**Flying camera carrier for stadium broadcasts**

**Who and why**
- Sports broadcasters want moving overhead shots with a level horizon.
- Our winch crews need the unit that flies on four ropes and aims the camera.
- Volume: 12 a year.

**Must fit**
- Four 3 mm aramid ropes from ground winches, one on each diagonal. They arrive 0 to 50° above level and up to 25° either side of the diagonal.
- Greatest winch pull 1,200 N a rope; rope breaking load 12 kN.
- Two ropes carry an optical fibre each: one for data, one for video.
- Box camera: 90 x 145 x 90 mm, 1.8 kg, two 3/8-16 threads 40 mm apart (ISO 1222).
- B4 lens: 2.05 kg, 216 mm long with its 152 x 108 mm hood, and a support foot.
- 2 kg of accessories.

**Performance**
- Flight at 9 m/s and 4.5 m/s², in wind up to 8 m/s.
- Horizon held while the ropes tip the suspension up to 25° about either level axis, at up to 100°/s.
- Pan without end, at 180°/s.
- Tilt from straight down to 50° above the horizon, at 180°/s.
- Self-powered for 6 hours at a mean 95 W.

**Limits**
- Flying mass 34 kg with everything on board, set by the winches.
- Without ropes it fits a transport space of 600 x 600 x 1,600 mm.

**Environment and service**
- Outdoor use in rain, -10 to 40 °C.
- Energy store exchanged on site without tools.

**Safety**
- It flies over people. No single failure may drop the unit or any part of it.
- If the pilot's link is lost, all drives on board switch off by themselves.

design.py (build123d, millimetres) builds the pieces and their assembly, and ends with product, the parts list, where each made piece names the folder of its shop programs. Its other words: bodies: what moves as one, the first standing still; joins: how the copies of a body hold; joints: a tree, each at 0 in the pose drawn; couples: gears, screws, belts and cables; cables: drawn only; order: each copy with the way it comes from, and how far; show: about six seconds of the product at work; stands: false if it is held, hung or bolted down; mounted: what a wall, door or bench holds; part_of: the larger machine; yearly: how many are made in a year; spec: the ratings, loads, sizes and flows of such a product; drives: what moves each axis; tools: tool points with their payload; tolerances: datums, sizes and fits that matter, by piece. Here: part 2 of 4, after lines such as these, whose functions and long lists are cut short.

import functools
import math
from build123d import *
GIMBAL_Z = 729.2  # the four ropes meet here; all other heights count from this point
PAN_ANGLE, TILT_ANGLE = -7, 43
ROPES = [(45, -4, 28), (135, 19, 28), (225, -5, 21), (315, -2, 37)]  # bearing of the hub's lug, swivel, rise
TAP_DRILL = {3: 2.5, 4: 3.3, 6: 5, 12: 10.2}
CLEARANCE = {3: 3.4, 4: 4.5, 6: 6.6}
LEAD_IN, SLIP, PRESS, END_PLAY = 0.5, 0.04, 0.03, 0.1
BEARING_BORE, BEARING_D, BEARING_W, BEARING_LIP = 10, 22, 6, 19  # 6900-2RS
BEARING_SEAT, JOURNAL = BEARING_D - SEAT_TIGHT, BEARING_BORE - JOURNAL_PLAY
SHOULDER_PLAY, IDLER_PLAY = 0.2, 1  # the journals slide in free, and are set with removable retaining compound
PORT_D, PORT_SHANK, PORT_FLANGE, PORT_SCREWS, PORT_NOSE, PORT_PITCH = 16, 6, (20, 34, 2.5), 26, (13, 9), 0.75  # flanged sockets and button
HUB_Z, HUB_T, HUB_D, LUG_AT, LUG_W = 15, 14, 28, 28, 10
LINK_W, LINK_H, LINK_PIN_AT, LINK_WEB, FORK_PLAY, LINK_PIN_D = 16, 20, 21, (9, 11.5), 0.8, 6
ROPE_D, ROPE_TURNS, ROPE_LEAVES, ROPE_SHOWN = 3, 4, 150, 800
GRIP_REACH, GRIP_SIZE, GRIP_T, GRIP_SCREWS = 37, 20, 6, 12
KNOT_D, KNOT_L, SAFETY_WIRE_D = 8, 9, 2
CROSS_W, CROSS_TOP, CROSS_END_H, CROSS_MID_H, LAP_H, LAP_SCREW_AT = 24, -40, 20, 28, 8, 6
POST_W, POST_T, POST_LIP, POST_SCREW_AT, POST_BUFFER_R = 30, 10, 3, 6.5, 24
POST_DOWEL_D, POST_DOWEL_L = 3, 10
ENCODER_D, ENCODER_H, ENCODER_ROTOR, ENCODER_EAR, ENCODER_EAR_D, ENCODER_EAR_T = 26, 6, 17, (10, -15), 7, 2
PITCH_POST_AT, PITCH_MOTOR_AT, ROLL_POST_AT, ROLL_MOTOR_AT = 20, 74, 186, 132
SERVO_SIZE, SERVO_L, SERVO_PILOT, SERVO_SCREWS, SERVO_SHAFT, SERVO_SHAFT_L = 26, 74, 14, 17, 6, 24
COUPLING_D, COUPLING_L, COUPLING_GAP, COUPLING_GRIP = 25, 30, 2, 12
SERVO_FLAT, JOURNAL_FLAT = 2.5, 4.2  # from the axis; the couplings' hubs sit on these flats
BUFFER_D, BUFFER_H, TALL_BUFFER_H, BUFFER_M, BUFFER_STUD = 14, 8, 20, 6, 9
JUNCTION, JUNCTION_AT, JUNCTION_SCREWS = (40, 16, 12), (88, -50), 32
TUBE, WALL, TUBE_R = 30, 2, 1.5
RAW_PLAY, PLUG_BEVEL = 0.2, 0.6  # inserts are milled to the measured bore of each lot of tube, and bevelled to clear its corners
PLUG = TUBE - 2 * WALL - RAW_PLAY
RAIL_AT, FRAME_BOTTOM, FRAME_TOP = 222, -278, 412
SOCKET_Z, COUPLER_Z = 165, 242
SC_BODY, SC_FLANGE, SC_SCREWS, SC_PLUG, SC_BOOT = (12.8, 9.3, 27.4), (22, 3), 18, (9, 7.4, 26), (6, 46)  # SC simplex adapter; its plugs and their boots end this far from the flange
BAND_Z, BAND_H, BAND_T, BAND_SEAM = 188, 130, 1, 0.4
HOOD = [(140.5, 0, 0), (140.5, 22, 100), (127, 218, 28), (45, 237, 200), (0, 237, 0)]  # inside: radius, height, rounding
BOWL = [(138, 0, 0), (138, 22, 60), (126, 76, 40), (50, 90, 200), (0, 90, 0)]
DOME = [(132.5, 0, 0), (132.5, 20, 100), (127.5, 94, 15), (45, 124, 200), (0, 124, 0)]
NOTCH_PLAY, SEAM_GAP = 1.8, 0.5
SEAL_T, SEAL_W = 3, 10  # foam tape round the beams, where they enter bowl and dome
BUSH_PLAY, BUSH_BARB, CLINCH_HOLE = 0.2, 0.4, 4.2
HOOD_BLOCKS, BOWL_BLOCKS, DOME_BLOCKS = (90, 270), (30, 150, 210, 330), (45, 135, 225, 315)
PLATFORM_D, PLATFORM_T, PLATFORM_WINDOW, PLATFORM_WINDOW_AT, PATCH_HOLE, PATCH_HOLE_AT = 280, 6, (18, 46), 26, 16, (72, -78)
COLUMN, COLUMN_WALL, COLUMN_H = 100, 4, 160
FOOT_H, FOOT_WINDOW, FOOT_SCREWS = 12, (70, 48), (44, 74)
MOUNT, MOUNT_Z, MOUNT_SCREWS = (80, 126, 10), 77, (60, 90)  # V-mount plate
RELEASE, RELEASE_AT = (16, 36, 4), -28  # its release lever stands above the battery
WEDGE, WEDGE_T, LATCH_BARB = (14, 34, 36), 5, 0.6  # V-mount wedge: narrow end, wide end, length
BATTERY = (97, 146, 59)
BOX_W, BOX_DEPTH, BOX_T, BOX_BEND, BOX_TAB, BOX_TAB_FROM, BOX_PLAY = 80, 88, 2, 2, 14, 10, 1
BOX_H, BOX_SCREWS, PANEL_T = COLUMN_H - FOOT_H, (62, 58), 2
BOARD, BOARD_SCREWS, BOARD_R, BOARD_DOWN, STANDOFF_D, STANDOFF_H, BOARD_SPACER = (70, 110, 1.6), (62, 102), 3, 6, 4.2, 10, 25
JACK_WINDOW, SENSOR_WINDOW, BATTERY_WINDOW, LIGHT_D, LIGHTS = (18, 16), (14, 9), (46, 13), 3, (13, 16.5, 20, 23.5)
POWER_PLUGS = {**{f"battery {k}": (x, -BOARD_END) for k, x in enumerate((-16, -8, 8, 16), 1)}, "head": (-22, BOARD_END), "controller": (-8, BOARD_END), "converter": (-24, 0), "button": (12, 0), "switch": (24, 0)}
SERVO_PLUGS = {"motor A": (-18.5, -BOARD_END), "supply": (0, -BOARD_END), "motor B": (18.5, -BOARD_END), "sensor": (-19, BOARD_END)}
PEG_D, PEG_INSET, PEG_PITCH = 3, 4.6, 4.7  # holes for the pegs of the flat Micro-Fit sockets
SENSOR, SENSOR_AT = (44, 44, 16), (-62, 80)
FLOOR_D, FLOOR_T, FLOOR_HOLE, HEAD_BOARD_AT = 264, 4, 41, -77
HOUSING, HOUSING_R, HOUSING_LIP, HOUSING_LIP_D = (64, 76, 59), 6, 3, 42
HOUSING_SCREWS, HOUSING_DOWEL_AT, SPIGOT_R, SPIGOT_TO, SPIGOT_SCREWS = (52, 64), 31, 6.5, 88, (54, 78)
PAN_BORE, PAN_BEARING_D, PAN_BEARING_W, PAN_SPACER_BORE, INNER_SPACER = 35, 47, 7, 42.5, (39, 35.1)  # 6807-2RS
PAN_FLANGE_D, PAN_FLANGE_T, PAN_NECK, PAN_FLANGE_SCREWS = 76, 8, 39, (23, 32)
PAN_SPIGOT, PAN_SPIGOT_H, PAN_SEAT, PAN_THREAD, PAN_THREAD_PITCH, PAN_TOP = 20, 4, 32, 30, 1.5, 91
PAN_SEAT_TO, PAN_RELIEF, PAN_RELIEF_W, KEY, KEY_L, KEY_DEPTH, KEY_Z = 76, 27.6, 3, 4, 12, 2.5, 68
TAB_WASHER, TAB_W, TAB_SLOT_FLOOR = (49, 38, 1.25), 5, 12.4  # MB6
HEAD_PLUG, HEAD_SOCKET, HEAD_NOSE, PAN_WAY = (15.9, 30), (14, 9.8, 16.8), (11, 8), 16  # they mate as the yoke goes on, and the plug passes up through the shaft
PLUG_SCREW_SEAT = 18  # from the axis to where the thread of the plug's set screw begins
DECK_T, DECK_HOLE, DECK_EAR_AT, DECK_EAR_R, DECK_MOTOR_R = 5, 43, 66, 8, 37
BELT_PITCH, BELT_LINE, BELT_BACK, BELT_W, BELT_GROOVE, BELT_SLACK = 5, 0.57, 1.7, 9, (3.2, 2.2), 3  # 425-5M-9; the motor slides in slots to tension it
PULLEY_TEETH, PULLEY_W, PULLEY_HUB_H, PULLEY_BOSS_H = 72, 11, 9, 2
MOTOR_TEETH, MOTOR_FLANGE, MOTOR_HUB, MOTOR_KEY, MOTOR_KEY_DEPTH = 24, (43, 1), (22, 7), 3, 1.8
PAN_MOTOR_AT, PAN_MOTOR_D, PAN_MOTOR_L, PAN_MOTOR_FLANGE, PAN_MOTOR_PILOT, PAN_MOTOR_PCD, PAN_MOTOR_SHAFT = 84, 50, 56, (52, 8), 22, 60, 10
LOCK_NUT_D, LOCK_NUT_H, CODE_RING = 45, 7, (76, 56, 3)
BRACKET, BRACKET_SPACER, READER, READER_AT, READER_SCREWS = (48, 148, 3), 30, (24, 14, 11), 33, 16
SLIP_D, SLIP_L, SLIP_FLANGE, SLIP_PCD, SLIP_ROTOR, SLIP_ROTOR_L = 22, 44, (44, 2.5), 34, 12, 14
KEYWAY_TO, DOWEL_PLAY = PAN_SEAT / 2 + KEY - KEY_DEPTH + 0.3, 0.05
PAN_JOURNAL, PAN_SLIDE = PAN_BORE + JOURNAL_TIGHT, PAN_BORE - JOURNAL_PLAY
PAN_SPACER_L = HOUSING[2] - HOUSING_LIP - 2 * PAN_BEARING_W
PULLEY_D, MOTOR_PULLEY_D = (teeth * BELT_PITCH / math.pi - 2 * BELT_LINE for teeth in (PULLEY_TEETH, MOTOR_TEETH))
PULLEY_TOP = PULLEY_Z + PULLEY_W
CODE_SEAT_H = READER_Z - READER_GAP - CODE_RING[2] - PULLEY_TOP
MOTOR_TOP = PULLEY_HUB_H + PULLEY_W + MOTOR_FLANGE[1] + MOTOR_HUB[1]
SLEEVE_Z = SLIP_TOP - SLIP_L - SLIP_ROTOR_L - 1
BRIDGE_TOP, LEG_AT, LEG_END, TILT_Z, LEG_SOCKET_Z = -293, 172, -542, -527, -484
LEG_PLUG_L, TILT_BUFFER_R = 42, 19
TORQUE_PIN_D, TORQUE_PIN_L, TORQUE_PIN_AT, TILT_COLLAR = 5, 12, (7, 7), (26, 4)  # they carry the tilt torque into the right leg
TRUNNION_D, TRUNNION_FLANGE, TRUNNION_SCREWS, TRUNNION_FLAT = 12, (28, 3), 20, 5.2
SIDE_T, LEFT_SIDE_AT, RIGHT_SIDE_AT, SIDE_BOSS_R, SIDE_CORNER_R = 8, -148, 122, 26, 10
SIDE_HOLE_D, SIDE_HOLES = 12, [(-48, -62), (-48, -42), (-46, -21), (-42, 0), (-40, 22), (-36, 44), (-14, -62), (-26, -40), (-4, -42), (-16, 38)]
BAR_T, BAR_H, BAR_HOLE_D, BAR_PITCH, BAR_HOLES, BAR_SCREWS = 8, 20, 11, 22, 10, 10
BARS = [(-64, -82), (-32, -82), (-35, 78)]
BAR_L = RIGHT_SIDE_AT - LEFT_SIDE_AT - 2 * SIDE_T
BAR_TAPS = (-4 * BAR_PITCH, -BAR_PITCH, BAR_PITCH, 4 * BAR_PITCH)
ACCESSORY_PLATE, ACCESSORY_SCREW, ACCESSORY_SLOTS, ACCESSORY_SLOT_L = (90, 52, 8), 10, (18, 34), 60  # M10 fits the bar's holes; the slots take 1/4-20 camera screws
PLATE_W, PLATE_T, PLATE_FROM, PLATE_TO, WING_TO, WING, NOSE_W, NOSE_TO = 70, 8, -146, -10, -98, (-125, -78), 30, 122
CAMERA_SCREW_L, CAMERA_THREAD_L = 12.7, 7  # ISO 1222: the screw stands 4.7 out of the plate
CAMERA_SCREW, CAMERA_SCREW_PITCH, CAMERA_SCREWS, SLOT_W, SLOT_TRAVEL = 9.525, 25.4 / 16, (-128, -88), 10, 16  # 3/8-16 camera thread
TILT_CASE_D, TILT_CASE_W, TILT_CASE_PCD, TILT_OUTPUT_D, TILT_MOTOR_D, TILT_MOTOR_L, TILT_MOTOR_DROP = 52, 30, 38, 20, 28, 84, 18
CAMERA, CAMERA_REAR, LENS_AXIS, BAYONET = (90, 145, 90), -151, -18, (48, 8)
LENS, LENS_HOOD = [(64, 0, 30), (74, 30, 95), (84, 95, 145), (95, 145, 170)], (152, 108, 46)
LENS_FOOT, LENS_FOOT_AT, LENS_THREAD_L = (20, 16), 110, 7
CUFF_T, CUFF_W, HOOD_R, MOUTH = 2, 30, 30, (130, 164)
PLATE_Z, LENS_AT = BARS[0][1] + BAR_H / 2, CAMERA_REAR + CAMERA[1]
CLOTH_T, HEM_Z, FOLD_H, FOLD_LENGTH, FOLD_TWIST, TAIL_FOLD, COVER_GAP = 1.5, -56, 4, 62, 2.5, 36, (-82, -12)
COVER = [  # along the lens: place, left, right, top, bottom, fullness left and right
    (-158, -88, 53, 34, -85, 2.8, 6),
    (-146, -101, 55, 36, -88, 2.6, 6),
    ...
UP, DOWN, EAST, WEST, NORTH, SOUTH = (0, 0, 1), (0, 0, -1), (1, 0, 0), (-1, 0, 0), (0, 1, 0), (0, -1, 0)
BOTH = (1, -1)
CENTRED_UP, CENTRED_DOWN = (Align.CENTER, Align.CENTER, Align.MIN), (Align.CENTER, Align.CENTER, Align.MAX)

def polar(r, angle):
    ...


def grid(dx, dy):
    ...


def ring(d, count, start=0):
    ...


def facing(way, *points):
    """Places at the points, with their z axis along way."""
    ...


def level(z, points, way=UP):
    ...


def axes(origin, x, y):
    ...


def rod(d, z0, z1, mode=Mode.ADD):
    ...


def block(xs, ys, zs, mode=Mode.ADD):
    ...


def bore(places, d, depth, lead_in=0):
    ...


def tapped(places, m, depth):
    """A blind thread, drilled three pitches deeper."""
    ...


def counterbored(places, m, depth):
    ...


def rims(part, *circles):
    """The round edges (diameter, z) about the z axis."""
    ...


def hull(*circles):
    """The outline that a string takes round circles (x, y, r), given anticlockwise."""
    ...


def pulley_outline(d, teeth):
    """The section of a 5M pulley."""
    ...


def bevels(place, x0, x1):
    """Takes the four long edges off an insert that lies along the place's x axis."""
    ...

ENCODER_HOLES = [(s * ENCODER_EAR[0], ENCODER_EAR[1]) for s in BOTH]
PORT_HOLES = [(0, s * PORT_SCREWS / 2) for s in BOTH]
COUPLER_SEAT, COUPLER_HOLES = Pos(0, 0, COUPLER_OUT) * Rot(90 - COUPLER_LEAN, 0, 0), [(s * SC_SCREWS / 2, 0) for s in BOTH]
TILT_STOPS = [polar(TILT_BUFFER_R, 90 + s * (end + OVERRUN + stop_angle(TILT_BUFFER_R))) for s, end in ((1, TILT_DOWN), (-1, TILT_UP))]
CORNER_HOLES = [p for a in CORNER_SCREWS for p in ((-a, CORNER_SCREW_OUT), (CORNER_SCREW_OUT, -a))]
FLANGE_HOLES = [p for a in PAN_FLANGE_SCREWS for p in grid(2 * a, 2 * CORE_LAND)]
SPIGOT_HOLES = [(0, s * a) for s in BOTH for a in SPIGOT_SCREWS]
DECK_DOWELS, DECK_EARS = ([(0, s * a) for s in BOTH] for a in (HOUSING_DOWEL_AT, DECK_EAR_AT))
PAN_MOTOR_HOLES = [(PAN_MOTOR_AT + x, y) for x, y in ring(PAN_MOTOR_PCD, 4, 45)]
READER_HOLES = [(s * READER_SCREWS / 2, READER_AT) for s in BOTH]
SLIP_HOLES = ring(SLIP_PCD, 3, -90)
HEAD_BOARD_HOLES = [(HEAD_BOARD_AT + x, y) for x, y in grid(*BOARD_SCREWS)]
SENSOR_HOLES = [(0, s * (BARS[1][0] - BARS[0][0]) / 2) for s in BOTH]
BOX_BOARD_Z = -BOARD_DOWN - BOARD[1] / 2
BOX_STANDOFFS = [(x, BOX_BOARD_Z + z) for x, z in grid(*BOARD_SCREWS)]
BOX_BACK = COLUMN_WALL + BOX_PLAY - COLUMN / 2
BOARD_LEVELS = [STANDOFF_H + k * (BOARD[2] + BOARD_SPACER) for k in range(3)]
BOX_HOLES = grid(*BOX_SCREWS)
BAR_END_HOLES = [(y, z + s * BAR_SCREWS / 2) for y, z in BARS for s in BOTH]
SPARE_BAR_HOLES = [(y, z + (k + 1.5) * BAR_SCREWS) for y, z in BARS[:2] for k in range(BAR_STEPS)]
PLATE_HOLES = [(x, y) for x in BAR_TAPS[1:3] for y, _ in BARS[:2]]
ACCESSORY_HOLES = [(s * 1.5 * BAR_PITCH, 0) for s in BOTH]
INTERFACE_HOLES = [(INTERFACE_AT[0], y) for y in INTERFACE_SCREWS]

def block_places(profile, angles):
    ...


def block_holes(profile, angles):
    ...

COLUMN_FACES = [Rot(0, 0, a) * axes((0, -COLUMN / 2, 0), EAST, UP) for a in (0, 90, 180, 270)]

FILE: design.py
COLUMN_FOOT_HOLES = [face * Pos(0, FOOT_H / 2) for face in COLUMN_FACES]
MOUNT_PLACES = [face * Pos(0, MOUNT_Z) for face in COLUMN_FACES]
MOUNT_HOLES = [place * Pos(x, y) for place in MOUNT_PLACES for x, y in grid(*MOUNT_SCREWS)]


def make_battery_frame():
    with BuildPart() as column:
        with BuildSketch():
            Rectangle(COLUMN, COLUMN)
            Rectangle(COLUMN - 2 * COLUMN_WALL, COLUMN - 2 * COLUMN_WALL, mode=Mode.SUBTRACT)
        extrude(amount=COLUMN_H)
        bore(COLUMN_FOOT_HOLES, CLEARANCE[4], COLUMN_WALL)
        bore(MOUNT_HOLES, 3, COLUMN_WALL)
    return column.part


def make_battery_foot():
    size = COLUMN - 2 * COLUMN_WALL - 2 * RAW_PLAY
    with BuildPart() as foot:
        with BuildSketch():
            RectangleRounded(size, size, 3)
            RectangleRounded(*FOOT_WINDOW, 8, mode=Mode.SUBTRACT)
        extrude(amount=FOOT_H)
        bore(level(FOOT_H, grid(*FOOT_SCREWS)), 4, FOOT_H)
        counterbored(level(0, BOX_HOLES, DOWN), 3, FOOT_H)
        bore([p * Pos(0, 0, (size - COLUMN) / 2) for p in COLUMN_FOOT_HOLES], 4, (size - FOOT_WINDOW[1]) / 2)
    return foot.part


def make_controller_box():
    """A channel with its back on y = 0; it stands on two tabs, and two more, bent in at z = 0, carry the panel."""
    outer = BOX_BEND + BOX_T
    with BuildPart() as box:
        with BuildSketch(Plane.XY.offset(outer - BOX_H)):
            RectangleRounded(BOX_W, 2 * BOX_DEPTH, outer, align=(Align.CENTER, Align.MIN))
            with Locations((0, BOX_T)):
                RectangleRounded(BOX_W - 2 * BOX_T, 2 * BOX_DEPTH, BOX_BEND, align=(Align.CENTER, Align.MIN), mode=Mode.SUBTRACT)
            Rectangle(BOX_W, BOX_DEPTH, align=(Align.CENTER, Align.MIN), mode=Mode.INTERSECT)
        extrude(amount=BOX_H - 2 * outer)
        with BuildSketch(Plane.XZ.offset(-BOX_TAB_FROM)):
            with Locations((0, -BOX_H / 2)):
                RectangleRounded(BOX_W, BOX_H, outer)
                RectangleRounded(BOX_W - 2 * BOX_T, BOX_H - 2 * BOX_T, BOX_BEND, mode=Mode.SUBTRACT)
                Rectangle(BOX_W - 2 * BOX_TAB, BOX_H, mode=Mode.SUBTRACT)
        extrude(amount=BOX_TAB_FROM - BOX_DEPTH)
        bore(facing(SOUTH, *[(x, 0, z) for x, z in BOX_STANDOFFS]), STANDOFF_D, BOX_T)
        bore(level(0, [(x, y - BOX_BACK) for x, y in BOX_HOLES]), CLINCH_HOLE, BOX_H)
    return box.part


def make_controller_panel():
    """Windows for the battery plugs, and for the network jack, the sensor's plug and the four lights of each controller."""
    *controllers, power = (BOX_BACK + h + BOARD[2] for h in BOARD_LEVELS)
    with BuildPart() as panel:
        with BuildSketch():
            RectangleRounded(COLUMN, COLUMN, 2)
            for x, y, size in [(0, power, BATTERY_WINDOW), *[w for y in controllers for w in ((0, y, JACK_WINDOW), (-SERVO_PLUGS["sensor"][0], y, SENSOR_WINDOW))]]:
                with Locations((x, y + size[1] / 2 - 1)):
                    RectangleRounded(*size, 1, mode=Mode.SUBTRACT)
            with Locations([(-(LIGHTS[0] + LIGHTS[-1]) / 2, y + LIGHT_D / 2) for y in controllers]):
                SlotCenterToCenter(LIGHTS[-1] - LIGHTS[0], LIGHT_D, mode=Mode.SUBTRACT)
        extrude(amount=PANEL_T)
        bore(level(PANEL_T, BOX_HOLES), CLEARANCE[3], PANEL_T)
    return panel.part


def bare_board(pegs):
    with BuildPart() as board:
        with BuildSketch():
            RectangleRounded(*BOARD[:2], BOARD_R)
        extrude(amount=BOARD[2])
        bore(level(BOARD[2], grid(*BOARD_SCREWS)), 3.2, BOARD[2])
        bore(level(BOARD[2], [(x, y - math.copysign(PEG_INSET, y)) for x, y in pegs]), PEG_D, BOARD[2])
    return board.part


def make_power_board():
    return bare_board([POWER_PLUGS["head"], POWER_PLUGS["controller"]])


def make_servo_board():
    return bare_board([SERVO_PLUGS["supply"], *[(x + s * PEG_PITCH / 2, y) for x, y in (SERVO_PLUGS["motor A"], SERVO_PLUGS["motor B"]) for s in BOTH]])


# ================================================================ pan unit
def make_dome_floor():
    with BuildPart() as floor:
        rod(FLOOR_D, -FLOOR_T, 0)
        bore([Location()], FLOOR_HOLE, FLOOR_T)
        bore(level(0, SPIGOT_HOLES + grid(*HOUSING_SCREWS)), CLEARANCE[4], FLOOR_T)
        bore(level(0, block_holes(DOME, DOME_BLOCKS)), CLEARANCE[3], FLOOR_T)
        bore(level(0, HEAD_BOARD_HOLES), STANDOFF_D, FLOOR_T)
    return floor.part


def make_pan_housing():
    """Joins the two bottom beams; both bearings slide into one H7 bore, and the deck clamps them."""
    height, low, high = HOUSING[2], (TUBE - PLUG) / 2, (TUBE + PLUG) / 2
    with BuildPart() as housing:
        with BuildSketch():
            RectangleRounded(*HOUSING[:2], HOUSING_R)
        extrude(amount=height)
        with BuildSketch(Plane.XY.offset(low)) as spigots:
            Rectangle(PLUG, 2 * SPIGOT_TO)
            chamfer(spigots.vertices(), 1)
            Rectangle(PLUG + 2 * SPIGOT_R, HOUSING[1] + 2 * SPIGOT_R)
            with Locations(grid(PLUG + 2 * SPIGOT_R, HOUSING[1] + 2 * SPIGOT_R)):
                Circle(SPIGOT_R, mode=Mode.SUBTRACT)
        extrude(amount=PLUG)
        for turn in (90, 270):
            bevels(Pos(0, 0, TUBE / 2) * Rot(0, 0, turn), HOUSING[1] / 2 + SPIGOT_R, SPIGOT_TO)
        bore([Pos(0, 0, height)], PAN_BEARING_D, height - HOUSING_LIP, LEAD_IN)
        bore([Pos(0, 0, height)], HOUSING_LIP_D, height)
        tapped(level(height, grid(*HOUSING_SCREWS)) + level(0, grid(*HOUSING_SCREWS), DOWN), 4, 10.5)
        bore(level(height, DECK_DOWELS), 4, 9)
        tapped(level(high, SPIGOT_HOLES) + level(low, SPIGOT_HOLES, DOWN), 4, 9.5)
        bore(level(high, SPIGOT_HOLES), TAP_DRILL[4], PLUG)
    return housing.part


def bearing_spacer(outside, inside):
    with BuildPart() as spacer:
        rod(outside, 0, PAN_SPACER_L)
        rod(inside, 0, PAN_SPACER_L, Mode.SUBTRACT)
        chamfer(rims(spacer, (outside, 0), (outside, PAN_SPACER_L)), 0.3)
    return spacer.part


def make_pan_spacer():
    return bearing_spacer(PAN_BEARING_D - 0.2, PAN_SPACER_BORE)


def make_pan_inner_spacer():
    """Faced to the outer spacer's length, so that the shaft nut's force goes through the inner rings and past the balls."""
    return bearing_spacer(*INNER_SPACER)


def make_pan_shaft():
    """Only the lower bearing's seat is tight."""
    foot, seat_from = BRIDGE_TOP - FRAME_BOTTOM, HOUSING[2] - 1
    with BuildPart() as shaft:
        rod(PAN_SPIGOT - SLIP, foot - PAN_SPIGOT_H - 1, foot)
        rod(PAN_FLANGE_D, foot, foot + PAN_FLANGE_T)
        rod(PAN_NECK, foot, HOUSING_LIP)
        rod(PAN_JOURNAL, HOUSING_LIP, HOUSING_LIP + PAN_BEARING_W)
        rod(PAN_SLIDE, HOUSING_LIP, seat_from)
        rod(PAN_SEAT - SLIP, seat_from, PAN_SEAT_TO)
        rod(PAN_RELIEF, PAN_SEAT_TO, PAN_TOP)
        rod(PAN_THREAD, PAN_SEAT_TO + PAN_RELIEF_W, PAN_TOP)
        rod(PAN_WAY, foot - PAN_SPIGOT_H - 1, PAN_TOP, Mode.SUBTRACT)
        rod(SLIP_D + 1, SLEEVE_Z, PAN_TOP, Mode.SUBTRACT)
        chamfer(rims(shaft, (PAN_SPIGOT - SLIP, foot - PAN_SPIGOT_H - 1), (PAN_FLANGE_D, foot), (PAN_FLANGE_D, foot + PAN_FLANGE_T), (PAN_SLIDE, seat_from), (PAN_SEAT - SLIP, PAN_SEAT_TO)), LEAD_IN)
        chamfer(rims(shaft, (PAN_THREAD, PAN_TOP)), 1)
        bore(level(foot, FLANGE_HOLES, DOWN), 4, PAN_FLANGE_T)
        bore(facing(NORTH, (0, PAN_FLANGE_D / 2, foot + PAN_FLANGE_T / 2)), CLEARANCE[4], PAN_FLANGE_D / 2 - PLUG_SCREW_SEAT)
        bore(facing(NORTH, (0, PLUG_SCREW_SEAT, foot + PAN_FLANGE_T / 2)), 4, PLUG_SCREW_SEAT)
        with BuildSketch(Plane.YZ.offset(PAN_SEAT / 2 - KEY_DEPTH)):  # DIN 6885 keyway
            with Locations((0, KEY_Z)):
                SlotOverall(KEY_L, KEY, rotation=90)
        extrude(amount=KEY, mode=Mode.SUBTRACT)
        with BuildSketch(Plane.YZ.offset(TAB_SLOT_FLOOR)):  # for the lock washer's tongue
            with Locations((0, PAN_TOP)):
                SlotCenterToCenter(2 * (PAN_TOP - PULLEY_TOP - 1), TAB_W, rotation=90)
        extrude(amount=KEY, mode=Mode.SUBTRACT)
    return shaft.part


def make_pan_deck():
    with BuildPart() as deck:
        corners = [(-HOUSING_SCREWS[0] / 2, s * HOUSING_SCREWS[1] / 2, HOUSING_R) for s in BOTH]
        extrude(hull((PAN_MOTOR_AT, 0, DECK_MOTOR_R), (*DECK_EARS[0], DECK_EAR_R), *corners, (*DECK_EARS[1], DECK_EAR_R)), amount=DECK_T, dir=UP)
        bore(level(0, [(0, 0)], DOWN), DECK_HOLE, DECK_T)
        with BuildSketch():
            with Locations((PAN_MOTOR_AT, 0)):
                SlotCenterToCenter(BELT_SLACK, PAN_MOTOR_PILOT + 0.2)
            with Locations(PAN_MOTOR_HOLES):
                SlotCenterToCenter(BELT_SLACK, CLEARANCE[4])
        extrude(amount=DECK_T, mode=Mode.SUBTRACT)
        bore(level(0, grid(*HOUSING_SCREWS), DOWN), CLEARANCE[4], DECK_T)
        bore(level(0, DECK_DOWELS, DOWN), 4 + DOWEL_PLAY, DECK_T)
        bore(level(0, DECK_EARS, DOWN), 3, DECK_T)
    return deck.part


def make_pan_pulley():
    top = PULLEY_W + PULLEY_BOSS_H
    with BuildPart() as pulley:
        extrude(pulley_outline(PULLEY_D, PULLEY_TEETH), amount=PULLEY_W, dir=UP)
        rod(PAN_NECK, -PULLEY_HUB_H, 0)
        rod(CODE_RING[0], PULLEY_W, PULLEY_W + CODE_SEAT_H)  # carries the encoder's ring
        rod(CODE_RING[1] - SLIP, PULLEY_W, top)  # centres the encoder's ring
        bore(level(-PULLEY_HUB_H, [(0, 0)], DOWN), PAN_SEAT, PULLEY_HUB_H + top, LEAD_IN)
        block((0, KEYWAY_TO), (-KEY / 2, KEY / 2), (-PULLEY_HUB_H, top), Mode.SUBTRACT)
    return pulley.part


def make_slip_ring_bracket():
    with BuildPart() as bracket:
        with BuildSketch():
            RectangleRounded(*BRACKET[:2], 16)
        extrude(amount=BRACKET[2])
        bore(level(BRACKET[2], [(0, 0)]), SLIP_D + 1, BRACKET[2])
        bore(level(BRACKET[2], DECK_EARS + READER_HOLES), CLEARANCE[3], BRACKET[2])
        bore(level(BRACKET[2], SLIP_HOLES), 3, BRACKET[2])
    return bracket.part


# ================================================================ tilt joint and cradle
def make_leg_plug():
    h, low = PLUG / 2, LEG_END - TILT_Z
    with BuildPart() as plug:
        with BuildSketch() as outline:
            with Locations((low, 0)):
                Rectangle(LEG_PLUG_L, PLUG, align=(Align.MIN, Align.CENTER))
            chamfer(outline.vertices().group_by(Axis.X)[-1], 1)
        extrude(amount=h, both=True)
        bevels(Location(), low, low + LEG_PLUG_L)
        bore([Pos(0, 0, h)], TRUNNION_D, PLUG, LEAD_IN)
        tapped(level(h, [(s * TRUNNION_SCREWS / 2, 0) for s in BOTH]), 3, 8.5)
        bore(level(h, [TORQUE_PIN_AT]), TORQUE_PIN_D, TORQUE_PIN_L - TRUNNION_FLANGE[1])
        tapped(level(-h, [(TILT_BUFFER_R, 0)], DOWN), BUFFER_M, BUFFER_STUD)
    return plug.part


def trunnion(pin, side_at, play):
    """Its flange lies on the leg's outside; the journal carries the cradle's bearing."""
    shoulder = LEG_AT + TUBE / 2 - abs(side_at) - play
    rod(TRUNNION_FLANGE[0], -TRUNNION_FLANGE[1], 0)
    rod(TRUNNION_D - SLIP, 0, shoulder)
    rod(JOURNAL, shoulder, shoulder + SIDE_T)
    chamfer(rims(pin, (JOURNAL, shoulder + SIDE_T), (TRUNNION_FLANGE[0], -TRUNNION_FLANGE[1])), LEAD_IN)
    bore(level(0, [(s * TRUNNION_SCREWS / 2, 0) for s in BOTH]), CLEARANCE[3], TRUNNION_FLANGE[1])
    return shoulder


def make_idler_trunnion():
    with BuildPart() as pin:
        trunnion(pin, LEFT_SIDE_AT, IDLER_PLAY)
    return pin.part


def make_drive_trunnion():
    with BuildPart() as pin:
        shoulder = trunnion(pin, RIGHT_SIDE_AT, SHOULDER_PLAY)
        block((TRUNNION_FLAT, TRUNNION_D), (-TRUNNION_D, TRUNNION_D), (TUBE + 2, shoulder), Mode.SUBTRACT)
        bore([Pos(TORQUE_PIN_AT[0], -TORQUE_PIN_AT[1])], TORQUE_PIN_D + DOWEL_PLAY, TRUNNION_FLANGE[1])
    return pin.part


def cradle_side(out):
    """Its outer face is z = 0; out is the way along z that the bearing's seat opens."""
    way, (rear, low), (front, _), top = (0, 0, out), *BARS
    outline = hull((rear, low, SIDE_CORNER_R), (front + 14, low, SIDE_CORNER_R), (0, 0, SIDE_BOSS_R), (*top, SIDE_CORNER_R))
    extrude(outline, amount=SIDE_T, dir=(0, 0, -out))
    bore(level(0, [(0, 0)], way), BEARING_SEAT, BEARING_W, LEAD_IN)
    bore(level(0, [(0, 0)], way), BEARING_LIP, SIDE_T)
    bore(level(0, SIDE_HOLES, way), SIDE_HOLE_D, SIDE_T)
    bore(level(0, BAR_END_HOLES + SPARE_BAR_HOLES, way), CLEARANCE[4], SIDE_T)


def make_right_cradle_side():
    with BuildPart() as side:
        cradle_side(1)
        bore(level(0, ring(TILT_CASE_PCD, 4, 45)), CLEARANCE[4], SIDE_T)
    return side.part


def make_left_cradle_side():
    with BuildPart() as side:
        cradle_side(-1)
        bore(level(0, TILT_STOPS, DOWN), 4, SIDE_T)
    return side.part


def make_cradle_bar():
    with BuildPart() as bar:
        Box(BAR_L, BAR_T, BAR_H)
        bore(facing(NORTH, *[((k - (BAR_HOLES - 1) / 2) * BAR_PITCH, BAR_T / 2, 0) for k in range(BAR_HOLES)]), BAR_HOLE_D, BAR_T)
        for s in BOTH:
            tapped(facing((s, 0, 0), *[(s * BAR_L / 2, 0, t * BAR_SCREWS / 2) for t in BOTH]), 4, 9.5)
        tapped(level(BAR_H / 2, [(x, 0) for x in BAR_TAPS[1:3]]), 4, 10)
        tapped(level(-BAR_H / 2, [(x, 0) for x in BAR_TAPS[::3]], DOWN), 4, 10)
    return bar.part


def make_camera_plate():
    """Camera and lens balance about the tilt axis in the middle of the slots. The nose supports the lens, and the wing carries the interface unit."""
    h, n = PLATE_W / 2, NOSE_W / 2
    with BuildPart() as plate:
        with BuildSketch() as outline:
            nose = [(h, PLATE_TO), (n, PLATE_TO + PLATE_W), (n, NOSE_TO)]
            Polygon((h, PLATE_FROM), *nose, *[(-x, y) for x, y in nose[::-1]], (-h, WING[1]), (WING_TO, WING[1]), (WING_TO, WING[0]), (-h, WING[0]), (-h, PLATE_FROM), align=None)
            fillet(outline.vertices(), 8)
            with Locations([(0, y) for y in CAMERA_SCREWS]):
                SlotCenterToCenter(SLOT_TRAVEL, SLOT_W, rotation=90, mode=Mode.SUBTRACT)
            with Locations((0, LENS_AT + LENS_FOOT_AT)):
                SlotCenterToCenter(SLOT_TRAVEL, CLEARANCE[4], rotation=90, mode=Mode.SUBTRACT)
        extrude(amount=PLATE_T)
        counterbored(level(PLATE_T, PLATE_HOLES), 4, PLATE_T)
        bore(level(PLATE_T, INTERFACE_HOLES), CLEARANCE[4], PLATE_T)
    return plate.part


def make_accessory_plate():
    """Stands on the front of the top bar, above the rain cover; the bar's middle is y = 0."""
    wide, high, thick = ACCESSORY_PLATE
    with BuildPart() as plate:
        with BuildSketch():
            with Locations((0, (high - BAR_H) / 2)):
                RectangleRounded(wide, high, 8)
            with Locations([(0, y) for y in ACCESSORY_SLOTS]):
                SlotCenterToCenter(ACCESSORY_SLOT_L, CLEARANCE[6], mode=Mode.SUBTRACT)
        extrude(amount=thick)
        bore(level(thick, ACCESSORY_HOLES), ACCESSORY_SCREW, thick)
    return plate.part


# ================================================================ rain cover
def cover_row(y):
    """The cover's sizes at y, on a smooth curve through its rows."""
    k = min(max(sum(row[0] <= y for row in COVER) - 1, 0), len(COVER) - 2)
    before, a, b, after = (COVER[min(max(i, 0), len(COVER) - 1)] for i in range(k - 1, k + 3))
    h, t = b[0] - a[0], (y - a[0]) / (b[0] - a[0])
    return [(1 + 2 * t) * (1 - t) ** 2 * a[i] + t * (1 - t) ** 2 * h * (b[i] - before[i]) / (b[0] - before[0]) + t * t * (3 - 2 * t) * b[i] + t * t * (t - 1) * h * (after[i] - a[i]) / (after[0] - a[0]) for i in range(1, 7)]


@functools.cache
def mouth_line(side, count):
    """Points across the cloth where it lies on the lens band."""
    wide, high = LENS_HOOD[0] / 2 + CUFF_T + CLOTH_T, LENS_HOOD[1] / 2 + CUFF_T + CLOTH_T + side * (LENS_AXIS - HEM_Z)
    with BuildLine() as line:
        FilletPolyline((wide, 0), (wide, high), (-wide, high), (-wide, 0), radius=min(HOOD_R + CUFF_T + CLOTH_T, high - 1))
    wire = line.wire()
    return sorted((wire.position_at(k / count) for k in range(count + 1)), key=lambda p: math.atan2(p.Y + 1, p.X))


@functools.cache
def cloth_line(y, side, count=32):
    """Points across the cloth at y, from hem to hem, above (side 1) or below the hem; the folds run aslant over it."""
    left, right, top, bottom, full_left, full_right = cover_row(y)
    high, fine = abs((top if side > 0 else bottom) - HEM_Z), []
    for k in range(721):
        c, s = polar(1, k / 4)
        n, wide = (full_right, right) if c > 0 else (full_left, left)
        n = n if side > 0 else 3.2
        rise = abs(s) ** (2 / n) if k < 720 else 0
        fine.append(((abs(wide) - 0.03 * high * rise) * math.copysign(abs(c) ** (2 / n), c), high * rise))
    run = [0]
    for a, b in zip(fine, fine[1:]):
        run.append(run[-1] + math.dist(a, b))
    points, drawn_in = [], min(max((y - MOUTH[0]) / (MOUTH[1] - MOUTH[0]), 0), 1)
    for k in range(count + 1):
        at = run[-1] * k / count
        i = min(sum(r <= at for r in run) - 1, len(fine) - 2)
        x, z = (u + (v - u) * (at - run[i]) / (run[i + 1] - run[i]) for u, v in zip(fine[i], fine[i + 1]))
        wave = y / FOLD_LENGTH + FOLD_TWIST * k / count + 0.3 * math.sin(y / FOLD_LENGTH + 2 * math.pi * k / count)
        fold = FOLD_H * math.sin(math.pi * wave) ** 2
        free, mouth = Vector(x * (1 + 0.25 * fold * z / high / 100), y, z * (1 + fold / high * 1.4)), mouth_line(side, count)[k]
        points.append(free + (Vector(mouth.X, y, mouth.Y) - free) * drawn_in * drawn_in * (3 - 2 * drawn_in))
    return points


def cloth_body(y0, y1, side, inset):
    """The solid under the cloth's outside (or, inset, under its inside), reaching a little past the hem."""
    rows, wires = round((y1 - y0) / 9), []
    for y in (y0 + (y1 - y0) * i / rows for i in range(rows + 1)):
        line, ahead, behind, points = cloth_line(y, side), cloth_line(y + 1, side), cloth_line(y - 1, side), []
        for k, p in enumerate(line):
            normal = (ahead[k] - behind[k]).cross(line[min(k + 1, len(line) - 1)] - line[max(k - 1, 0)]).normalized()
            flat = Vector(normal.X, 0, normal.Z if 0 < k < len(line) - 1 else 0)
            points.append(p - flat * (inset / flat.length ** 2))
        past = Vector(0, 0, -6 - inset)
        points = [Vector(side * p.X, p.Y, p.Z) for p in (points[0] + past, *points, points[-1] + past)]
        wires.append(Wire([Edge.make_spline(points, parameters=list(range(len(points)))), Edge.make_line(points[-1], points[0])]))
    return Solid.make_loft(wires)


COVER_PANELS = {"top": (COVER[0][0], COVER[-1][0], 1, True), "tail": (COVER[0][0], COVER_GAP[0], -1, True), "belly": (COVER_GAP[1], COVER[-1][0], -1, False)}


def behind_tail(inset):
    """All that lies behind the gathered end of the bag."""
    end, count = COVER[0][0] + inset, 4 * math.ceil(LEG_AT / TAIL_FOLD)
    folds = [(x, end + FOLD_H * math.sin(math.pi * x / TAIL_FOLD) ** 2) for x in (k * TAIL_FOLD / 4 for k in range(-count, count + 1))]
    line = Wire([Edge.make_spline([Vector(p) for p in folds]), *Wire.make_polygon([folds[-1], (folds[-1][0], end - TAIL_FOLD), (folds[0][0], end - TAIL_FOLD), folds[0]], close=False).edges()])
    return Solid.extrude(Face(line).moved(Pos(0, 0, -LEG_AT)), (0, 0, 2 * LEG_AT))


def cloth_room(panel):
    y0, y1, side, shut = COVER_PANELS[panel]
    room = cloth_body(y0 - (0 if shut else 3), y1 + 3, side, CLOTH_T)
    return room.cut(behind_tail(CLOTH_T)) if shut else room


def cloth_panel(panel):
    """One panel, hem on z = 0 and bulging up; the two lower ones are turned over when they are sewn on."""
    y0, y1, side, shut = COVER_PANELS[panel]
    with BuildPart() as cloth:
        add(cloth_body(y0 - 2, y1 + 2, side, 0))
        if shut:
            add(behind_tail(0), mode=Mode.SUBTRACT)
        add(cloth_room(panel), mode=Mode.SUBTRACT)
        block((-LEG_AT, LEG_AT), (y0 - (1 if shut else 0), y1), (0, LEG_AT), Mode.INTERSECT)
    return cloth.part


def make_lens_band():
    """Sewn into the rain cover's mouth and drawn tight round the lens hood."""
    with BuildPart() as cuff:
        with BuildSketch(Plane.XY.offset(LENS[-1][2] + LENS_HOOD[2] - CUFF_W)):
            RectangleRounded(LENS_HOOD[0] + 2 * CUFF_T, LENS_HOOD[1] + 2 * CUFF_T, HOOD_R + CUFF_T)
            RectangleRounded(*LENS_HOOD[:2], HOOD_R, mode=Mode.SUBTRACT)
            Rectangle(LENS_HOOD[0], BAND_SEAM, align=(Align.MAX, Align.CENTER), mode=Mode.SUBTRACT)
        extrude(amount=CUFF_W)
    return cuff.part


def make_rain_cover_top():
    return cloth_panel("top")


def make_rain_cover_tail():
    return cloth_panel("tail")


def make_rain_cover_belly():
    return cloth_panel("belly")


# ================================================================ bought pieces
HEADS = {"ISO4762": {3: (5.5, 3, 2.5), 4: (7, 4, 3), 10: (16, 10, 8)}, "ISO7380": {3: (5.7, 1.65, 2), 4: (7.6, 2.2, 2.5)}}  # across, high, key


def hex_socket(key, top, depth):
    with BuildSketch(Plane.XY.offset(top)) as socket:
        RegularPolygon(key / 2, 6, major_radius=False)
    extrude(socket.sketch, amount=-depth, mode=Mode.SUBTRACT)


@functools.cache
def make_screw(standard, m, length):
    d, high, key = HEADS[standard][m]
    with BuildPart() as screw:
        if standard == "ISO7380":
            with BuildSketch(Plane.XZ):
                with BuildLine():
                    Polyline((key * 0.62, high), (0, high), (0, 0), (d / 2, 0), (d / 2, 0.15 * high))
                    RadiusArc((d / 2, 0.15 * high), (key * 0.62, high), -0.6 * d)
                make_face()
            revolve(axis=Axis.Z)
        else:
            rod(d, 0, high)
        rod(m, -length, 0)
        hex_socket(key, high, 0.55 * high)
    return screw.part


def make_set_screw():
    with BuildPart() as screw:
        rod(4, -6, 0)
        chamfer(rims(screw, (4, -6)), 0.48)
        hex_socket(2, 0, 2)
    return screw.part


def make_thumb_screw():
    with BuildPart() as screw:
        rod(4, -10, 0)
        rod(8, 0, 6)
        rod(16, 6, 9.5)
        chamfer(rims(screw, (16, 6), (16, 9.5)), 0.4)
    return screw.part


def make_tapping_screw():
    with BuildPart() as screw:
        rod(4.2, 0, 1.8)
        fillet(rims(screw, (4.2, 1.8)), 0.8)
        rod(2.2, -7.7, 0)
        with Locations((0, 0, -7.7)):
            Cone(0.2, 1.1, 1.8, align=CENTRED_DOWN)
    return screw.part


def make_camera_screw():
    with BuildPart() as screw:
        rod(CAMERA_SCREW, -CAMERA_SCREW_L, 0)
        rod(14.3, 0, 9.5)
        hex_socket(7.94, 9.5, 5)
    return screw.part


def make_shoulder_bolt(length):
    with BuildPart() as bolt:
        rod(10, 0, 4.5)
        rod(LINK_PIN_D - SLIP, -length, 0)
        rod(5, -length - 9.5, -length)
        hex_socket(3, 4.5, 2.5)
    return bolt.part


def make_lock_nut():
    with BuildPart() as nut:
        with BuildSketch():
            RegularPolygon(4, 6, major_radius=False)
        extrude(amount=4.7)
        rod(7.5, 4.7, 6.2)
        rod(5, 0, 6.2, Mode.SUBTRACT)
    return nut.part


def make_dowel(d, length):
    with BuildPart() as pin:
        rod(d, 0, length)
        chamfer(pin.edges().filter_by(GeomType.CIRCLE), d / 10)
    return pin.part


def make_ring(outside, inside, width):
    with BuildPart() as band:
        rod(outside, 0, width)
        rod(inside, 0, width, Mode.SUBTRACT)
    return band.part


def make_spacer(length):
    with BuildPart() as spacer:
        with BuildSketch():
            RegularPolygon(2.75, 6, major_radius=False)
        extrude(amount=length)
        rod(3, -5, 0)
        rod(3, length - 7, length, Mode.SUBTRACT)
    return spacer.part


def make_buffer(high):
    with BuildPart() as buffer:
        rod(BUFFER_D, 0, high)
        rod(BUFFER_M, -BUFFER_STUD, 0)
        hex_socket(4, high, 4)
    return buffer.part


def make_bush(d, length):
    with BuildPart() as bush:
        rod(d + 2, 0, 1)
        rod(d - BUSH_PLAY, -length, 0)
        with Locations((0, 0, -length)):
            Cone(d / 2 - BUSH_BARB, d / 2 + BUSH_BARB, 2, align=CENTRED_DOWN)
        rod(d - 2.5, -length - 2, 1, Mode.SUBTRACT)
        block((-0.75, 0.75), (-d, d), (-length - 2, -1), Mode.SUBTRACT)
    return bush.part


def make_clinch_nut():
    with BuildPart() as nut:
        rod(6.3, 0, 1.5)
        rod(CLINCH_HOLE, -0.9, 0)
        rod(3, -0.9, 1.5, Mode.SUBTRACT)
    return nut.part


def make_key(size):
    with BuildPart() as key:
        with BuildSketch(Plane.YZ):
            SlotOverall(KEY_L, size, rotation=90)
        extrude(amount=size)
    return key.part

def make_tab_washer():
    outside, ring_d, t = TAB_WASHER
    with BuildPart() as washer:
        with BuildSketch():
            Circle(ring_d / 2)
            with PolarLocations(ring_d / 2 - 1, 12):
                Rectangle((outside - ring_d) / 2 + 1, TAB_W - 0.2, align=(Align.MIN, Align.CENTER))
            Circle(PAN_THREAD / 2 + 0.1, mode=Mode.SUBTRACT)
            with Locations((TAB_SLOT_FLOOR + 0.1, 0)):
                Rectangle(KEY, TAB_W - 0.2, align=(Align.MIN, Align.CENTER))
        extrude(amount=t)
    return washer.part


def make_motor_pulley():
    d, t = MOTOR_FLANGE
    top = PULLEY_W + t + MOTOR_HUB[1]
    with BuildPart() as pulley:
        extrude(pulley_outline(MOTOR_PULLEY_D, MOTOR_TEETH), amount=PULLEY_W, dir=UP)
        rod(d, -t, 0)
        rod(d, PULLEY_W, PULLEY_W + t)
        rod(MOTOR_HUB[0], PULLEY_W, top)
        bore(level(-t, [(0, 0)], DOWN), PAN_MOTOR_SHAFT, top + t, LEAD_IN)
        block((0, PAN_MOTOR_SHAFT / 2 + MOTOR_KEY - MOTOR_KEY_DEPTH + 0.2), (-MOTOR_KEY / 2, MOTOR_KEY / 2), (-t, top), Mode.SUBTRACT)
        bore(facing(WEST, (-MOTOR_HUB[0] / 2, 0, top - MOTOR_HUB[1] / 2)), 4, MOTOR_HUB[0] / 2)
    return pulley.part


def make_belt():
    with BuildPart() as belt:
        for out, mode in ((BELT_BACK, Mode.ADD), (0, Mode.SUBTRACT)):
            extrude(hull((0, 0, PULLEY_D / 2 + out), (PAN_MOTOR_AT, 0, MOTOR_PULLEY_D / 2 + out)), amount=BELT_W, dir=UP, mode=mode)
    return belt.part


def make_rope_end():
    """The length of rope under the clamp, and the stopper knot behind it."""
    with BuildPart() as end:
        rod(KNOT_D, GRIP_SIZE / 2, GRIP_SIZE / 2 + KNOT_L)
        fillet(end.edges().filter_by(GeomType.CIRCLE), (KNOT_D - ROPE_D) / 2 - 0.1)
        rod(ROPE_D, -GRIP_SIZE / 2, GRIP_SIZE / 2)
    return end.part


def make_notch_seal():
    """Lies over three faces of a beam that runs along y."""
    with BuildPart() as seal:
        with BuildSketch(Plane.XZ):
            RectangleRounded(TUBE + 2 * SEAL_T, 2 * (TUBE + SEAL_T), TUBE_R + SEAL_T)
            RectangleRounded(TUBE, 2 * TUBE, TUBE_R, mode=Mode.SUBTRACT)
            Rectangle(2 * TUBE, 2 * TUBE, align=(Align.CENTER, Align.MAX), mode=Mode.SUBTRACT)
        extrude(amount=SEAL_W / 2, both=True)
    return seal.part


def make_shaft_nut():
    with BuildPart() as nut:
        rod(LOCK_NUT_D, 0, LOCK_NUT_H)
        rod(PAN_THREAD, 0, LOCK_NUT_H, Mode.SUBTRACT)
        with PolarLocations(LOCK_NUT_D / 2, 4):
            Box(4, 5, 2 * LOCK_NUT_H, mode=Mode.SUBTRACT)
    return nut.part


def make_coupling():
    with BuildPart() as coupling:
        rod(COUPLING_D - 6, 0, COUPLING_L)
        rod(COUPLING_D, COUPLING_L / 4, 3 * COUPLING_L / 4)
        chamfer(rims(coupling, (COUPLING_D, COUPLING_L / 4), (COUPLING_D, 3 * COUPLING_L / 4)), 1.5)
        rod(SERVO_SHAFT, 0, COUPLING_GRIP + 1, Mode.SUBTRACT)
        rod(BEARING_BORE, COUPLING_L - COUPLING_GRIP - 1, COUPLING_L, Mode.SUBTRACT)
        block((-JOURNAL / 2, JOURNAL / 2), (SERVO_FLAT, JOURNAL / 2), (0, COUPLING_GRIP + 1))
        block((-JOURNAL / 2, JOURNAL / 2), (JOURNAL_FLAT, JOURNAL / 2 + 1), (COUPLING_L - COUPLING_GRIP - 1, COUPLING_L))
    return coupling.part


def make_levelling_motor():
    with BuildPart() as case:
        with BuildSketch():
            RectangleRounded(SERVO_SIZE, SERVO_SIZE, 1)
        extrude(amount=SERVO_L)
        rod(SERVO_PILOT - SLIP, -2, 0)
        rod(SERVO_SHAFT + 0.1, -2, 10.1, Mode.SUBTRACT)
        bore(level(0, grid(SERVO_SCREWS, SERVO_SCREWS), DOWN), 3, 7)
    return case.part


def make_levelling_output():
    with BuildPart() as output:
        rod(SERVO_SHAFT, -SERVO_SHAFT_L, 10)
        block((-SERVO_SHAFT, SERVO_SHAFT), (SERVO_FLAT, SERVO_SHAFT), (-SERVO_SHAFT_L, COUPLING_GRIP + 1 - SERVO_SHAFT_L), Mode.SUBTRACT)
    return output.part


def make_encoder_case():
    with BuildPart() as case:
        for x, y in ENCODER_HOLES:
            extrude(hull((0, 0, ENCODER_EAR_D), (x, y, ENCODER_EAR_D / 2)), amount=ENCODER_EAR_T, dir=UP)
        rod(ENCODER_D, 0, ENCODER_H)
        rod(ENCODER_ROTOR + 0.6, 0, ENCODER_H, Mode.SUBTRACT)
        bore(level(ENCODER_EAR_T, ENCODER_HOLES), CLEARANCE[3], ENCODER_EAR_T)
    return case.part


def make_case(size, r, holes, m, depth, way=UP):
    """A plain electronics case that stands on z = 0, with holes from its top (or its underside)."""
    with BuildPart() as case:
        with BuildSketch():
            RectangleRounded(*size[:2], r)
        extrude(amount=size[2])
        bore(level(size[2] if way == UP else 0, holes, way), m, depth)
    return case.part


def make_sensor():
    with BuildPart() as case:
        add(make_case(SENSOR, 4, SENSOR_HOLES, CLEARANCE[4], SENSOR[2]))
        bore(level(SENSOR[2], SENSOR_HOLES), 8, SENSOR[2] / 2)
    return case.part


def make_port(body_d, body_l):
    """A flanged socket or button: the panel's face is z = 0."""
    with BuildPart() as port:
        with BuildSketch():
            RectangleRounded(*PORT_FLANGE[:2], 4)
        extrude(amount=PORT_FLANGE[2])
        rod(PORT_D - 0.2, -PORT_SHANK, 0)
        rod(body_d, 0, body_l)
        bore(level(PORT_FLANGE[2], PORT_HOLES), CLEARANCE[3], PORT_FLANGE[2])
    return port.part


def make_angle_plug():
    with BuildPart() as plug:
        rod(17, PORT_FLANGE[2], 24)
        with Locations(facing(SOUTH, (0, 0, 17))[0]):
            Cylinder(5.5, 20, align=CENTRED_UP)
        rod(PORT_NOSE[0], PORT_FLANGE[2], PORT_NOSE[1], Mode.SUBTRACT)
    return plug.part


def make_head_socket():
    """Its body is keyed in the core's cable way, and its rim lies under the pan shaft's spigot."""
    with BuildPart() as socket:
        Box(*HEAD_SOCKET, align=CENTRED_DOWN)
        rod(PAN_SPIGOT - 0.1, 0, 1)
        rod(HEAD_NOSE[0], 0, 1 + HEAD_NOSE[1])
        chamfer(rims(socket, (HEAD_NOSE[0], 1 + HEAD_NOSE[1])), LEAD_IN)
    return socket.part


def make_head_plug():
    with BuildPart() as plug:
        rod(HEAD_PLUG[0], 0, HEAD_PLUG[1])
        bore(level(0, [(0, 0)], DOWN), HEAD_NOSE[0] + 0.1, HEAD_NOSE[1] + 0.5, 1)
    return plug.part


def make_fibre_coupler():
    """The adapter with both its plugs mated; its flange lies on z = 0."""
    with BuildPart() as coupler:
        Box(SC_FLANGE[0], SC_BODY[1], SC_FLANGE[1], align=CENTRED_UP)
        Box(*SC_BODY)
        Box(*SC_PLUG[:2], 2 * SC_PLUG[2])
        rod(SC_BOOT[0], -SC_BOOT[1], SC_BOOT[1])
        bore(level(SC_FLANGE[1], COUPLER_HOLES), 2.4, SC_FLANGE[1])
    return coupler.part


def wedge(play, height):
    narrow, wide, length = WEDGE
    with BuildSketch(Plane.XY.offset(height)) as outline:
        Polygon((-narrow / 2 - play, -length / 2), (narrow / 2 + play, -length / 2), (wide / 2 + play, length / 2), (-wide / 2 - play, length / 2), align=None)
    return outline.sketch


def make_v_mount():
    """The battery's wedge drops into the V behind two lips; the latch closes over it."""
    floor = MOUNT[2] - WEDGE_T
    with BuildPart() as mount:
        add(make_case(MOUNT, 5, grid(*MOUNT_SCREWS), CLEARANCE[3], MOUNT[2]))
        bore(level(MOUNT[2], grid(*MOUNT_SCREWS)), 6, MOUNT[2] / 2)
        extrude(wedge(0, floor), amount=WEDGE_T / 2, mode=Mode.SUBTRACT)
        extrude(wedge(-2, floor), amount=WEDGE_T, mode=Mode.SUBTRACT)
        block([s * (WEDGE[1] + 2) / 2 for s in BOTH], (WEDGE[2] / 2, MOUNT[1]), (floor, MOUNT[2]), Mode.SUBTRACT)
        block((-4, 4), (WEDGE[2] / 2, WEDGE[2] / 2 + 3), (floor, floor + LATCH_BARB))
        with BuildSketch(Plane.XY.offset(RELEASE[2])):
            with Locations((RELEASE_AT, MOUNT[1] / 2 - 3)):
                RectangleRounded(*RELEASE[:2], 3, align=(Align.CENTER, Align.MIN))
        extrude(amount=RELEASE[2])
    return mount.part


def make_battery():
    with BuildPart() as battery:
        with BuildSketch(Plane.XY.offset(MOUNT[2])):
            RectangleRounded(*BATTERY[:2], 6)
        extrude(amount=BATTERY[2])
        fillet(battery.faces().sort_by(Axis.Z)[-1].edges(), 5)
        extrude(wedge(0, MOUNT[2] - WEDGE_T), amount=WEDGE_T / 2)
        extrude(wedge(-2, MOUNT[2] - WEDGE_T), amount=WEDGE_T)
    return battery.part


def make_pan_motor():
    with BuildPart() as case:
        with BuildSketch():
            RectangleRounded(PAN_MOTOR_FLANGE[0], PAN_MOTOR_FLANGE[0], 4)
        extrude(amount=-PAN_MOTOR_FLANGE[1])
        rod(PAN_MOTOR_D, -PAN_MOTOR_L, 0)
        rod(PAN_MOTOR_PILOT - SLIP, 0, 2)
        chamfer(rims(case, (PAN_MOTOR_D, -PAN_MOTOR_L)), 2)
        rod(PAN_MOTOR_SHAFT + 0.1, -12.1, 2, Mode.SUBTRACT)
        bore(level(0, ring(PAN_MOTOR_PCD, 4, 45)), 4, PAN_MOTOR_FLANGE[1])
    return case.part


def make_pan_output():
    with BuildPart() as output:
        rod(PAN_MOTOR_SHAFT - 0.02, -12, MOTOR_TOP)
        with BuildSketch(Plane.YZ.offset(PAN_MOTOR_SHAFT / 2 - MOTOR_KEY_DEPTH)):
            with Locations((0, PULLEY_HUB_H + KEY_L / 2)):
                SlotOverall(KEY_L, MOTOR_KEY, rotation=90)
        extrude(amount=MOTOR_KEY, mode=Mode.SUBTRACT)
    return output.part


def make_slip_ring():
    with BuildPart() as stator:
        rod(SLIP_FLANGE[0], 0, SLIP_FLANGE[1])
        rod(SLIP_D, -SLIP_L, 0)
        rod(SLIP_ROTOR + 0.1, -SLIP_L, 20.1 - SLIP_L, Mode.SUBTRACT)
        bore(level(SLIP_FLANGE[1], SLIP_HOLES), CLEARANCE[3], SLIP_FLANGE[1])
    return stator.part


def make_slip_rotor():
    with BuildPart() as rotor:
        rod(SLIP_ROTOR, -SLIP_L - SLIP_ROTOR_L, 20 - SLIP_L)
    return rotor.part


def make_tilt_motor():
    """A right-angle gearmotor: the round housing holds the hollow output, the motor lies along the lens."""
    with BuildPart() as case:
        rod(TILT_CASE_D, 0, TILT_CASE_W)
        chamfer(rims(case, (TILT_CASE_D, TILT_CASE_W)), 2)
        with Locations(facing(EAST, (0, -TILT_MOTOR_DROP, TILT_CASE_W / 2))[0]):
            Cylinder(TILT_MOTOR_D / 2, TILT_MOTOR_L, align=CENTRED_UP)
        rod(TILT_OUTPUT_D + 0.1, 0, TILT_CASE_W, Mode.SUBTRACT)
        bore(level(0, ring(TILT_CASE_PCD, 4, 45), DOWN), 4, 10)
    return case.part


def make_tilt_output():
    with BuildPart() as output:
        with BuildSketch():
            Circle(TILT_OUTPUT_D / 2)
            Circle(TRUNNION_D / 2, mode=Mode.SUBTRACT)
            with Locations((TRUNNION_FLAT + 0.02, 0)):
                Rectangle(2, TRUNNION_D / 1.5, align=(Align.MIN, Align.CENTER))
        extrude(amount=TILT_CASE_W - 1)
        rod(TILT_OUTPUT_D, -0.5, 0)
        rod(TILT_COLLAR[0], -0.5 - TILT_COLLAR[1], -0.5)
        rod(TRUNNION_D, -0.5 - TILT_COLLAR[1], 0, Mode.SUBTRACT)
    return output.part


def make_camera():
    with BuildPart() as camera:
        with BuildSketch(Plane.XZ.offset(-CAMERA_REAR)):
            RectangleRounded(CAMERA[0], CAMERA[2], 10, align=(Align.CENTER, Align.MIN))
        extrude(amount=-CAMERA[1])
        bore(facing(NORTH, (0, LENS_AT, LENS_AXIS - PLATE_Z - PLATE_T)), *BAYONET)  # B4 mount
        bore(level(0, [(0, y) for y in CAMERA_SCREWS], DOWN), CAMERA_SCREW, CAMERA_THREAD_L)
    return camera.part


def make_lens():
    front, sole = LENS[-1][2], PLATE_Z + PLATE_T - LENS_AXIS
    with BuildPart() as lens:
        rod(BAYONET[0], -BAYONET[1], 0)
        for step in LENS:
            rod(*step)
        with BuildSketch(Plane.XY.offset(front)):
            RectangleRounded(*LENS_HOOD[:2], HOOD_R)
        extrude(amount=LENS_HOOD[2])
        with BuildSketch(Plane.XY.offset(front + 8)):
            RectangleRounded(LENS_HOOD[0] - 5, LENS_HOOD[1] - 5, HOOD_R - 2.5)
        extrude(amount=LENS_HOOD[2], mode=Mode.SUBTRACT)
        with BuildSketch(Plane.XY.offset(26)):  # zoom, focus and iris servos
            with Locations((-39, -3)):
                RectangleRounded(30, 44, 10)
        extrude(amount=90)
        rod(LENS[-1][0] - 14, front - 4, front + 8, Mode.SUBTRACT)
        block([s * LENS_FOOT[0] / 2 for s in BOTH], (sole, 0), [LENS_FOOT_AT + s * LENS_FOOT[1] / 2 for s in BOTH])
        bore(facing(SOUTH, (0, sole, LENS_FOOT_AT)), 4, LENS_THREAD_L)
    return lens.part


def make_front_glass():
    with BuildPart() as glass:
        rod(LENS[-1][0] - 14, LENS[-1][2] - 4, LENS[-1][2] + 4)
    return glass.part


# ================================================================ where everything sits
def upright(origin, way):
    return axes(origin, Vector(UP).cross(Vector(way)), UP)


def on(places, inner):
    return [a * b for a in places for b in inner]


GIMBAL = Pos(0, 0, GIMBAL_Z)
TOP, DECK = GIMBAL * Pos(0, 0, FRAME_TOP), GIMBAL * Pos(0, 0, FRAME_TOP + PLATFORM_T)
BASE = GIMBAL * Pos(0, 0, FRAME_BOTTOM)
SPINDLE, YOKE = BASE * Rot(0, 0, PAN_ANGLE), GIMBAL * Rot(0, 0, PAN_ANGLE)
CRADLE = YOKE * Pos(0, 0, TILT_Z) * Rot(-TILT_ANGLE, 0, 0)
FLIP = Rot(180, 0, 0)

HUB = GIMBAL * Pos(0, 0, HUB_Z) * Rot(0, 0, 45)
NUT = GIMBAL * Pos(0, 0, HUB_Z + HUB_T) * Rot(0, 0, 90)
LINKS = [GIMBAL * Rot(0, 0, bearing) * Pos(LUG_AT, 0, HUB_Z + HUB_T / 2) * Rot(0, -rise, 0) * Rot(90, 0, 0) for bearing, _, rise in ROPES]
TERMINATIONS = [link * Pos(LINK_PIN_AT, 0, 0) * Rot(0, swivel, 0) for link, (_, swivel, _) in zip(LINKS, ROPES)]
LINK_BOLTS = on(LINKS, facing(NORTH, (LINK_PIN_AT, LINK_W / 2, 0)))
BEARING_POSTS = on([GIMBAL], [upright((s * PITCH_POST_AT, 0, 0), (-s, 0, 0)) for s in BOTH] + [upright((0, s * ROLL_POST_AT, 0), (0, s, 0)) for s in BOTH])
MOTOR_POSTS = on([GIMBAL], [upright((s * PITCH_MOTOR_AT, 0, 0), (s, 0, 0)) for s in BOTH] + [upright((0, s * ROLL_MOTOR_AT, 0), (0, -s, 0)) for s in BOTH])
ENCODERS = BEARING_POSTS[::2]
POST_DOWELS = on(BEARING_POSTS, facing(NORTH, (0, CROSS_TOP - POST_DOWEL_L / 2, -POST_T / 2)))
JUNCTION_PLACE = GIMBAL * upright((CROSS_W / 2, *JUNCTION_AT), EAST)
CLAMPS = [GIMBAL * upright((0, s * (RAIL_AT - TUBE / 2), 0), (0, s, 0)) for s in BOTH]
RAILS = [GIMBAL * axes((0, s * RAIL_AT, 0), UP, (0, s, 0)) for s in BOTH]
BOTTOM_BEAMS = [BASE * axes((0, 0, TUBE / 2), (0, s, 0), DOWN) for s in BOTH]
FRAME_CORNERS = [GIMBAL * axes((0, s * RAIL_AT, z - t * TUBE / 2), *[(0, s, 0), (0, 0, t)][:: s * t]) for t, z in ((1, FRAME_TOP), (-1, FRAME_BOTTOM)) for s in BOTH]
YOKE_CORNERS = [YOKE * axes((s * LEG_AT, 0, BRIDGE_TOP - TUBE / 2), *[(s, 0, 0), UP][::s]) for s in BOTH]
CORNER_SCREW_PLACES = level(TUBE / 2, CORNER_HOLES) + level(-TUBE / 2, CORNER_HOLES, DOWN)
RAIL_PORTS = {(s, z): GIMBAL * upright((0, s * (RAIL_AT - TUBE / 2), z), (0, -s, 0)) for s in BOTH for z in (SOCKET_Z, COUPLER_Z)}
SOCKETS = [RAIL_PORTS[1, SOCKET_Z], YOKE * upright((LEG_AT, -TUBE / 2, LEG_SOCKET_Z), SOUTH)]
PODS = [RAIL_PORTS[s, COUPLER_Z] for s in BOTH]
COUPLERS = on(PODS, [COUPLER_SEAT])
SEALS = [place * Pos(0, s * profile[0][0]) for place, profile in ((TOP * FLIP, BOWL), (BASE, DOME)) for s in BOTH]
RIM_BLOCKS = on([DECK], block_places(HOOD, HOOD_BLOCKS)) + on([TOP], on(block_places(BOWL, BOWL_BLOCKS), [FLIP])) + on([BASE], block_places(DOME, DOME_BLOCKS))
BOWL_PLACE, DOME_PLACE = TOP * Pos(0, 0, -SEAM_GAP) * FLIP, BASE * Pos(0, 0, -FLOOR_T)
BOX_PLACE = DECK * Pos(0, BOX_BACK, COLUMN_H)
BOX_BOARDS = [BOX_PLACE * upright((0, h, BOX_BOARD_Z), NORTH) for h in BOARD_LEVELS]
SPARE, CONTROLLER, POWER = *BOX_BOARDS[:2], BOX_BOARDS[2] * Rot(0, 0, 180)
HEAD_BOARD = BASE * Pos(HEAD_BOARD_AT, 0, STANDOFF_H - FLOOR_T)
STANDOFFS = on([BOX_BOARDS[0], HEAD_BOARD], level(-STANDOFF_H, grid(*BOARD_SCREWS)))
CLINCH_NUTS = on([DECK], level(FOOT_H + BOX_T, BOX_HOLES) + level(COLUMN_H - BOX_T, BOX_HOLES, DOWN))
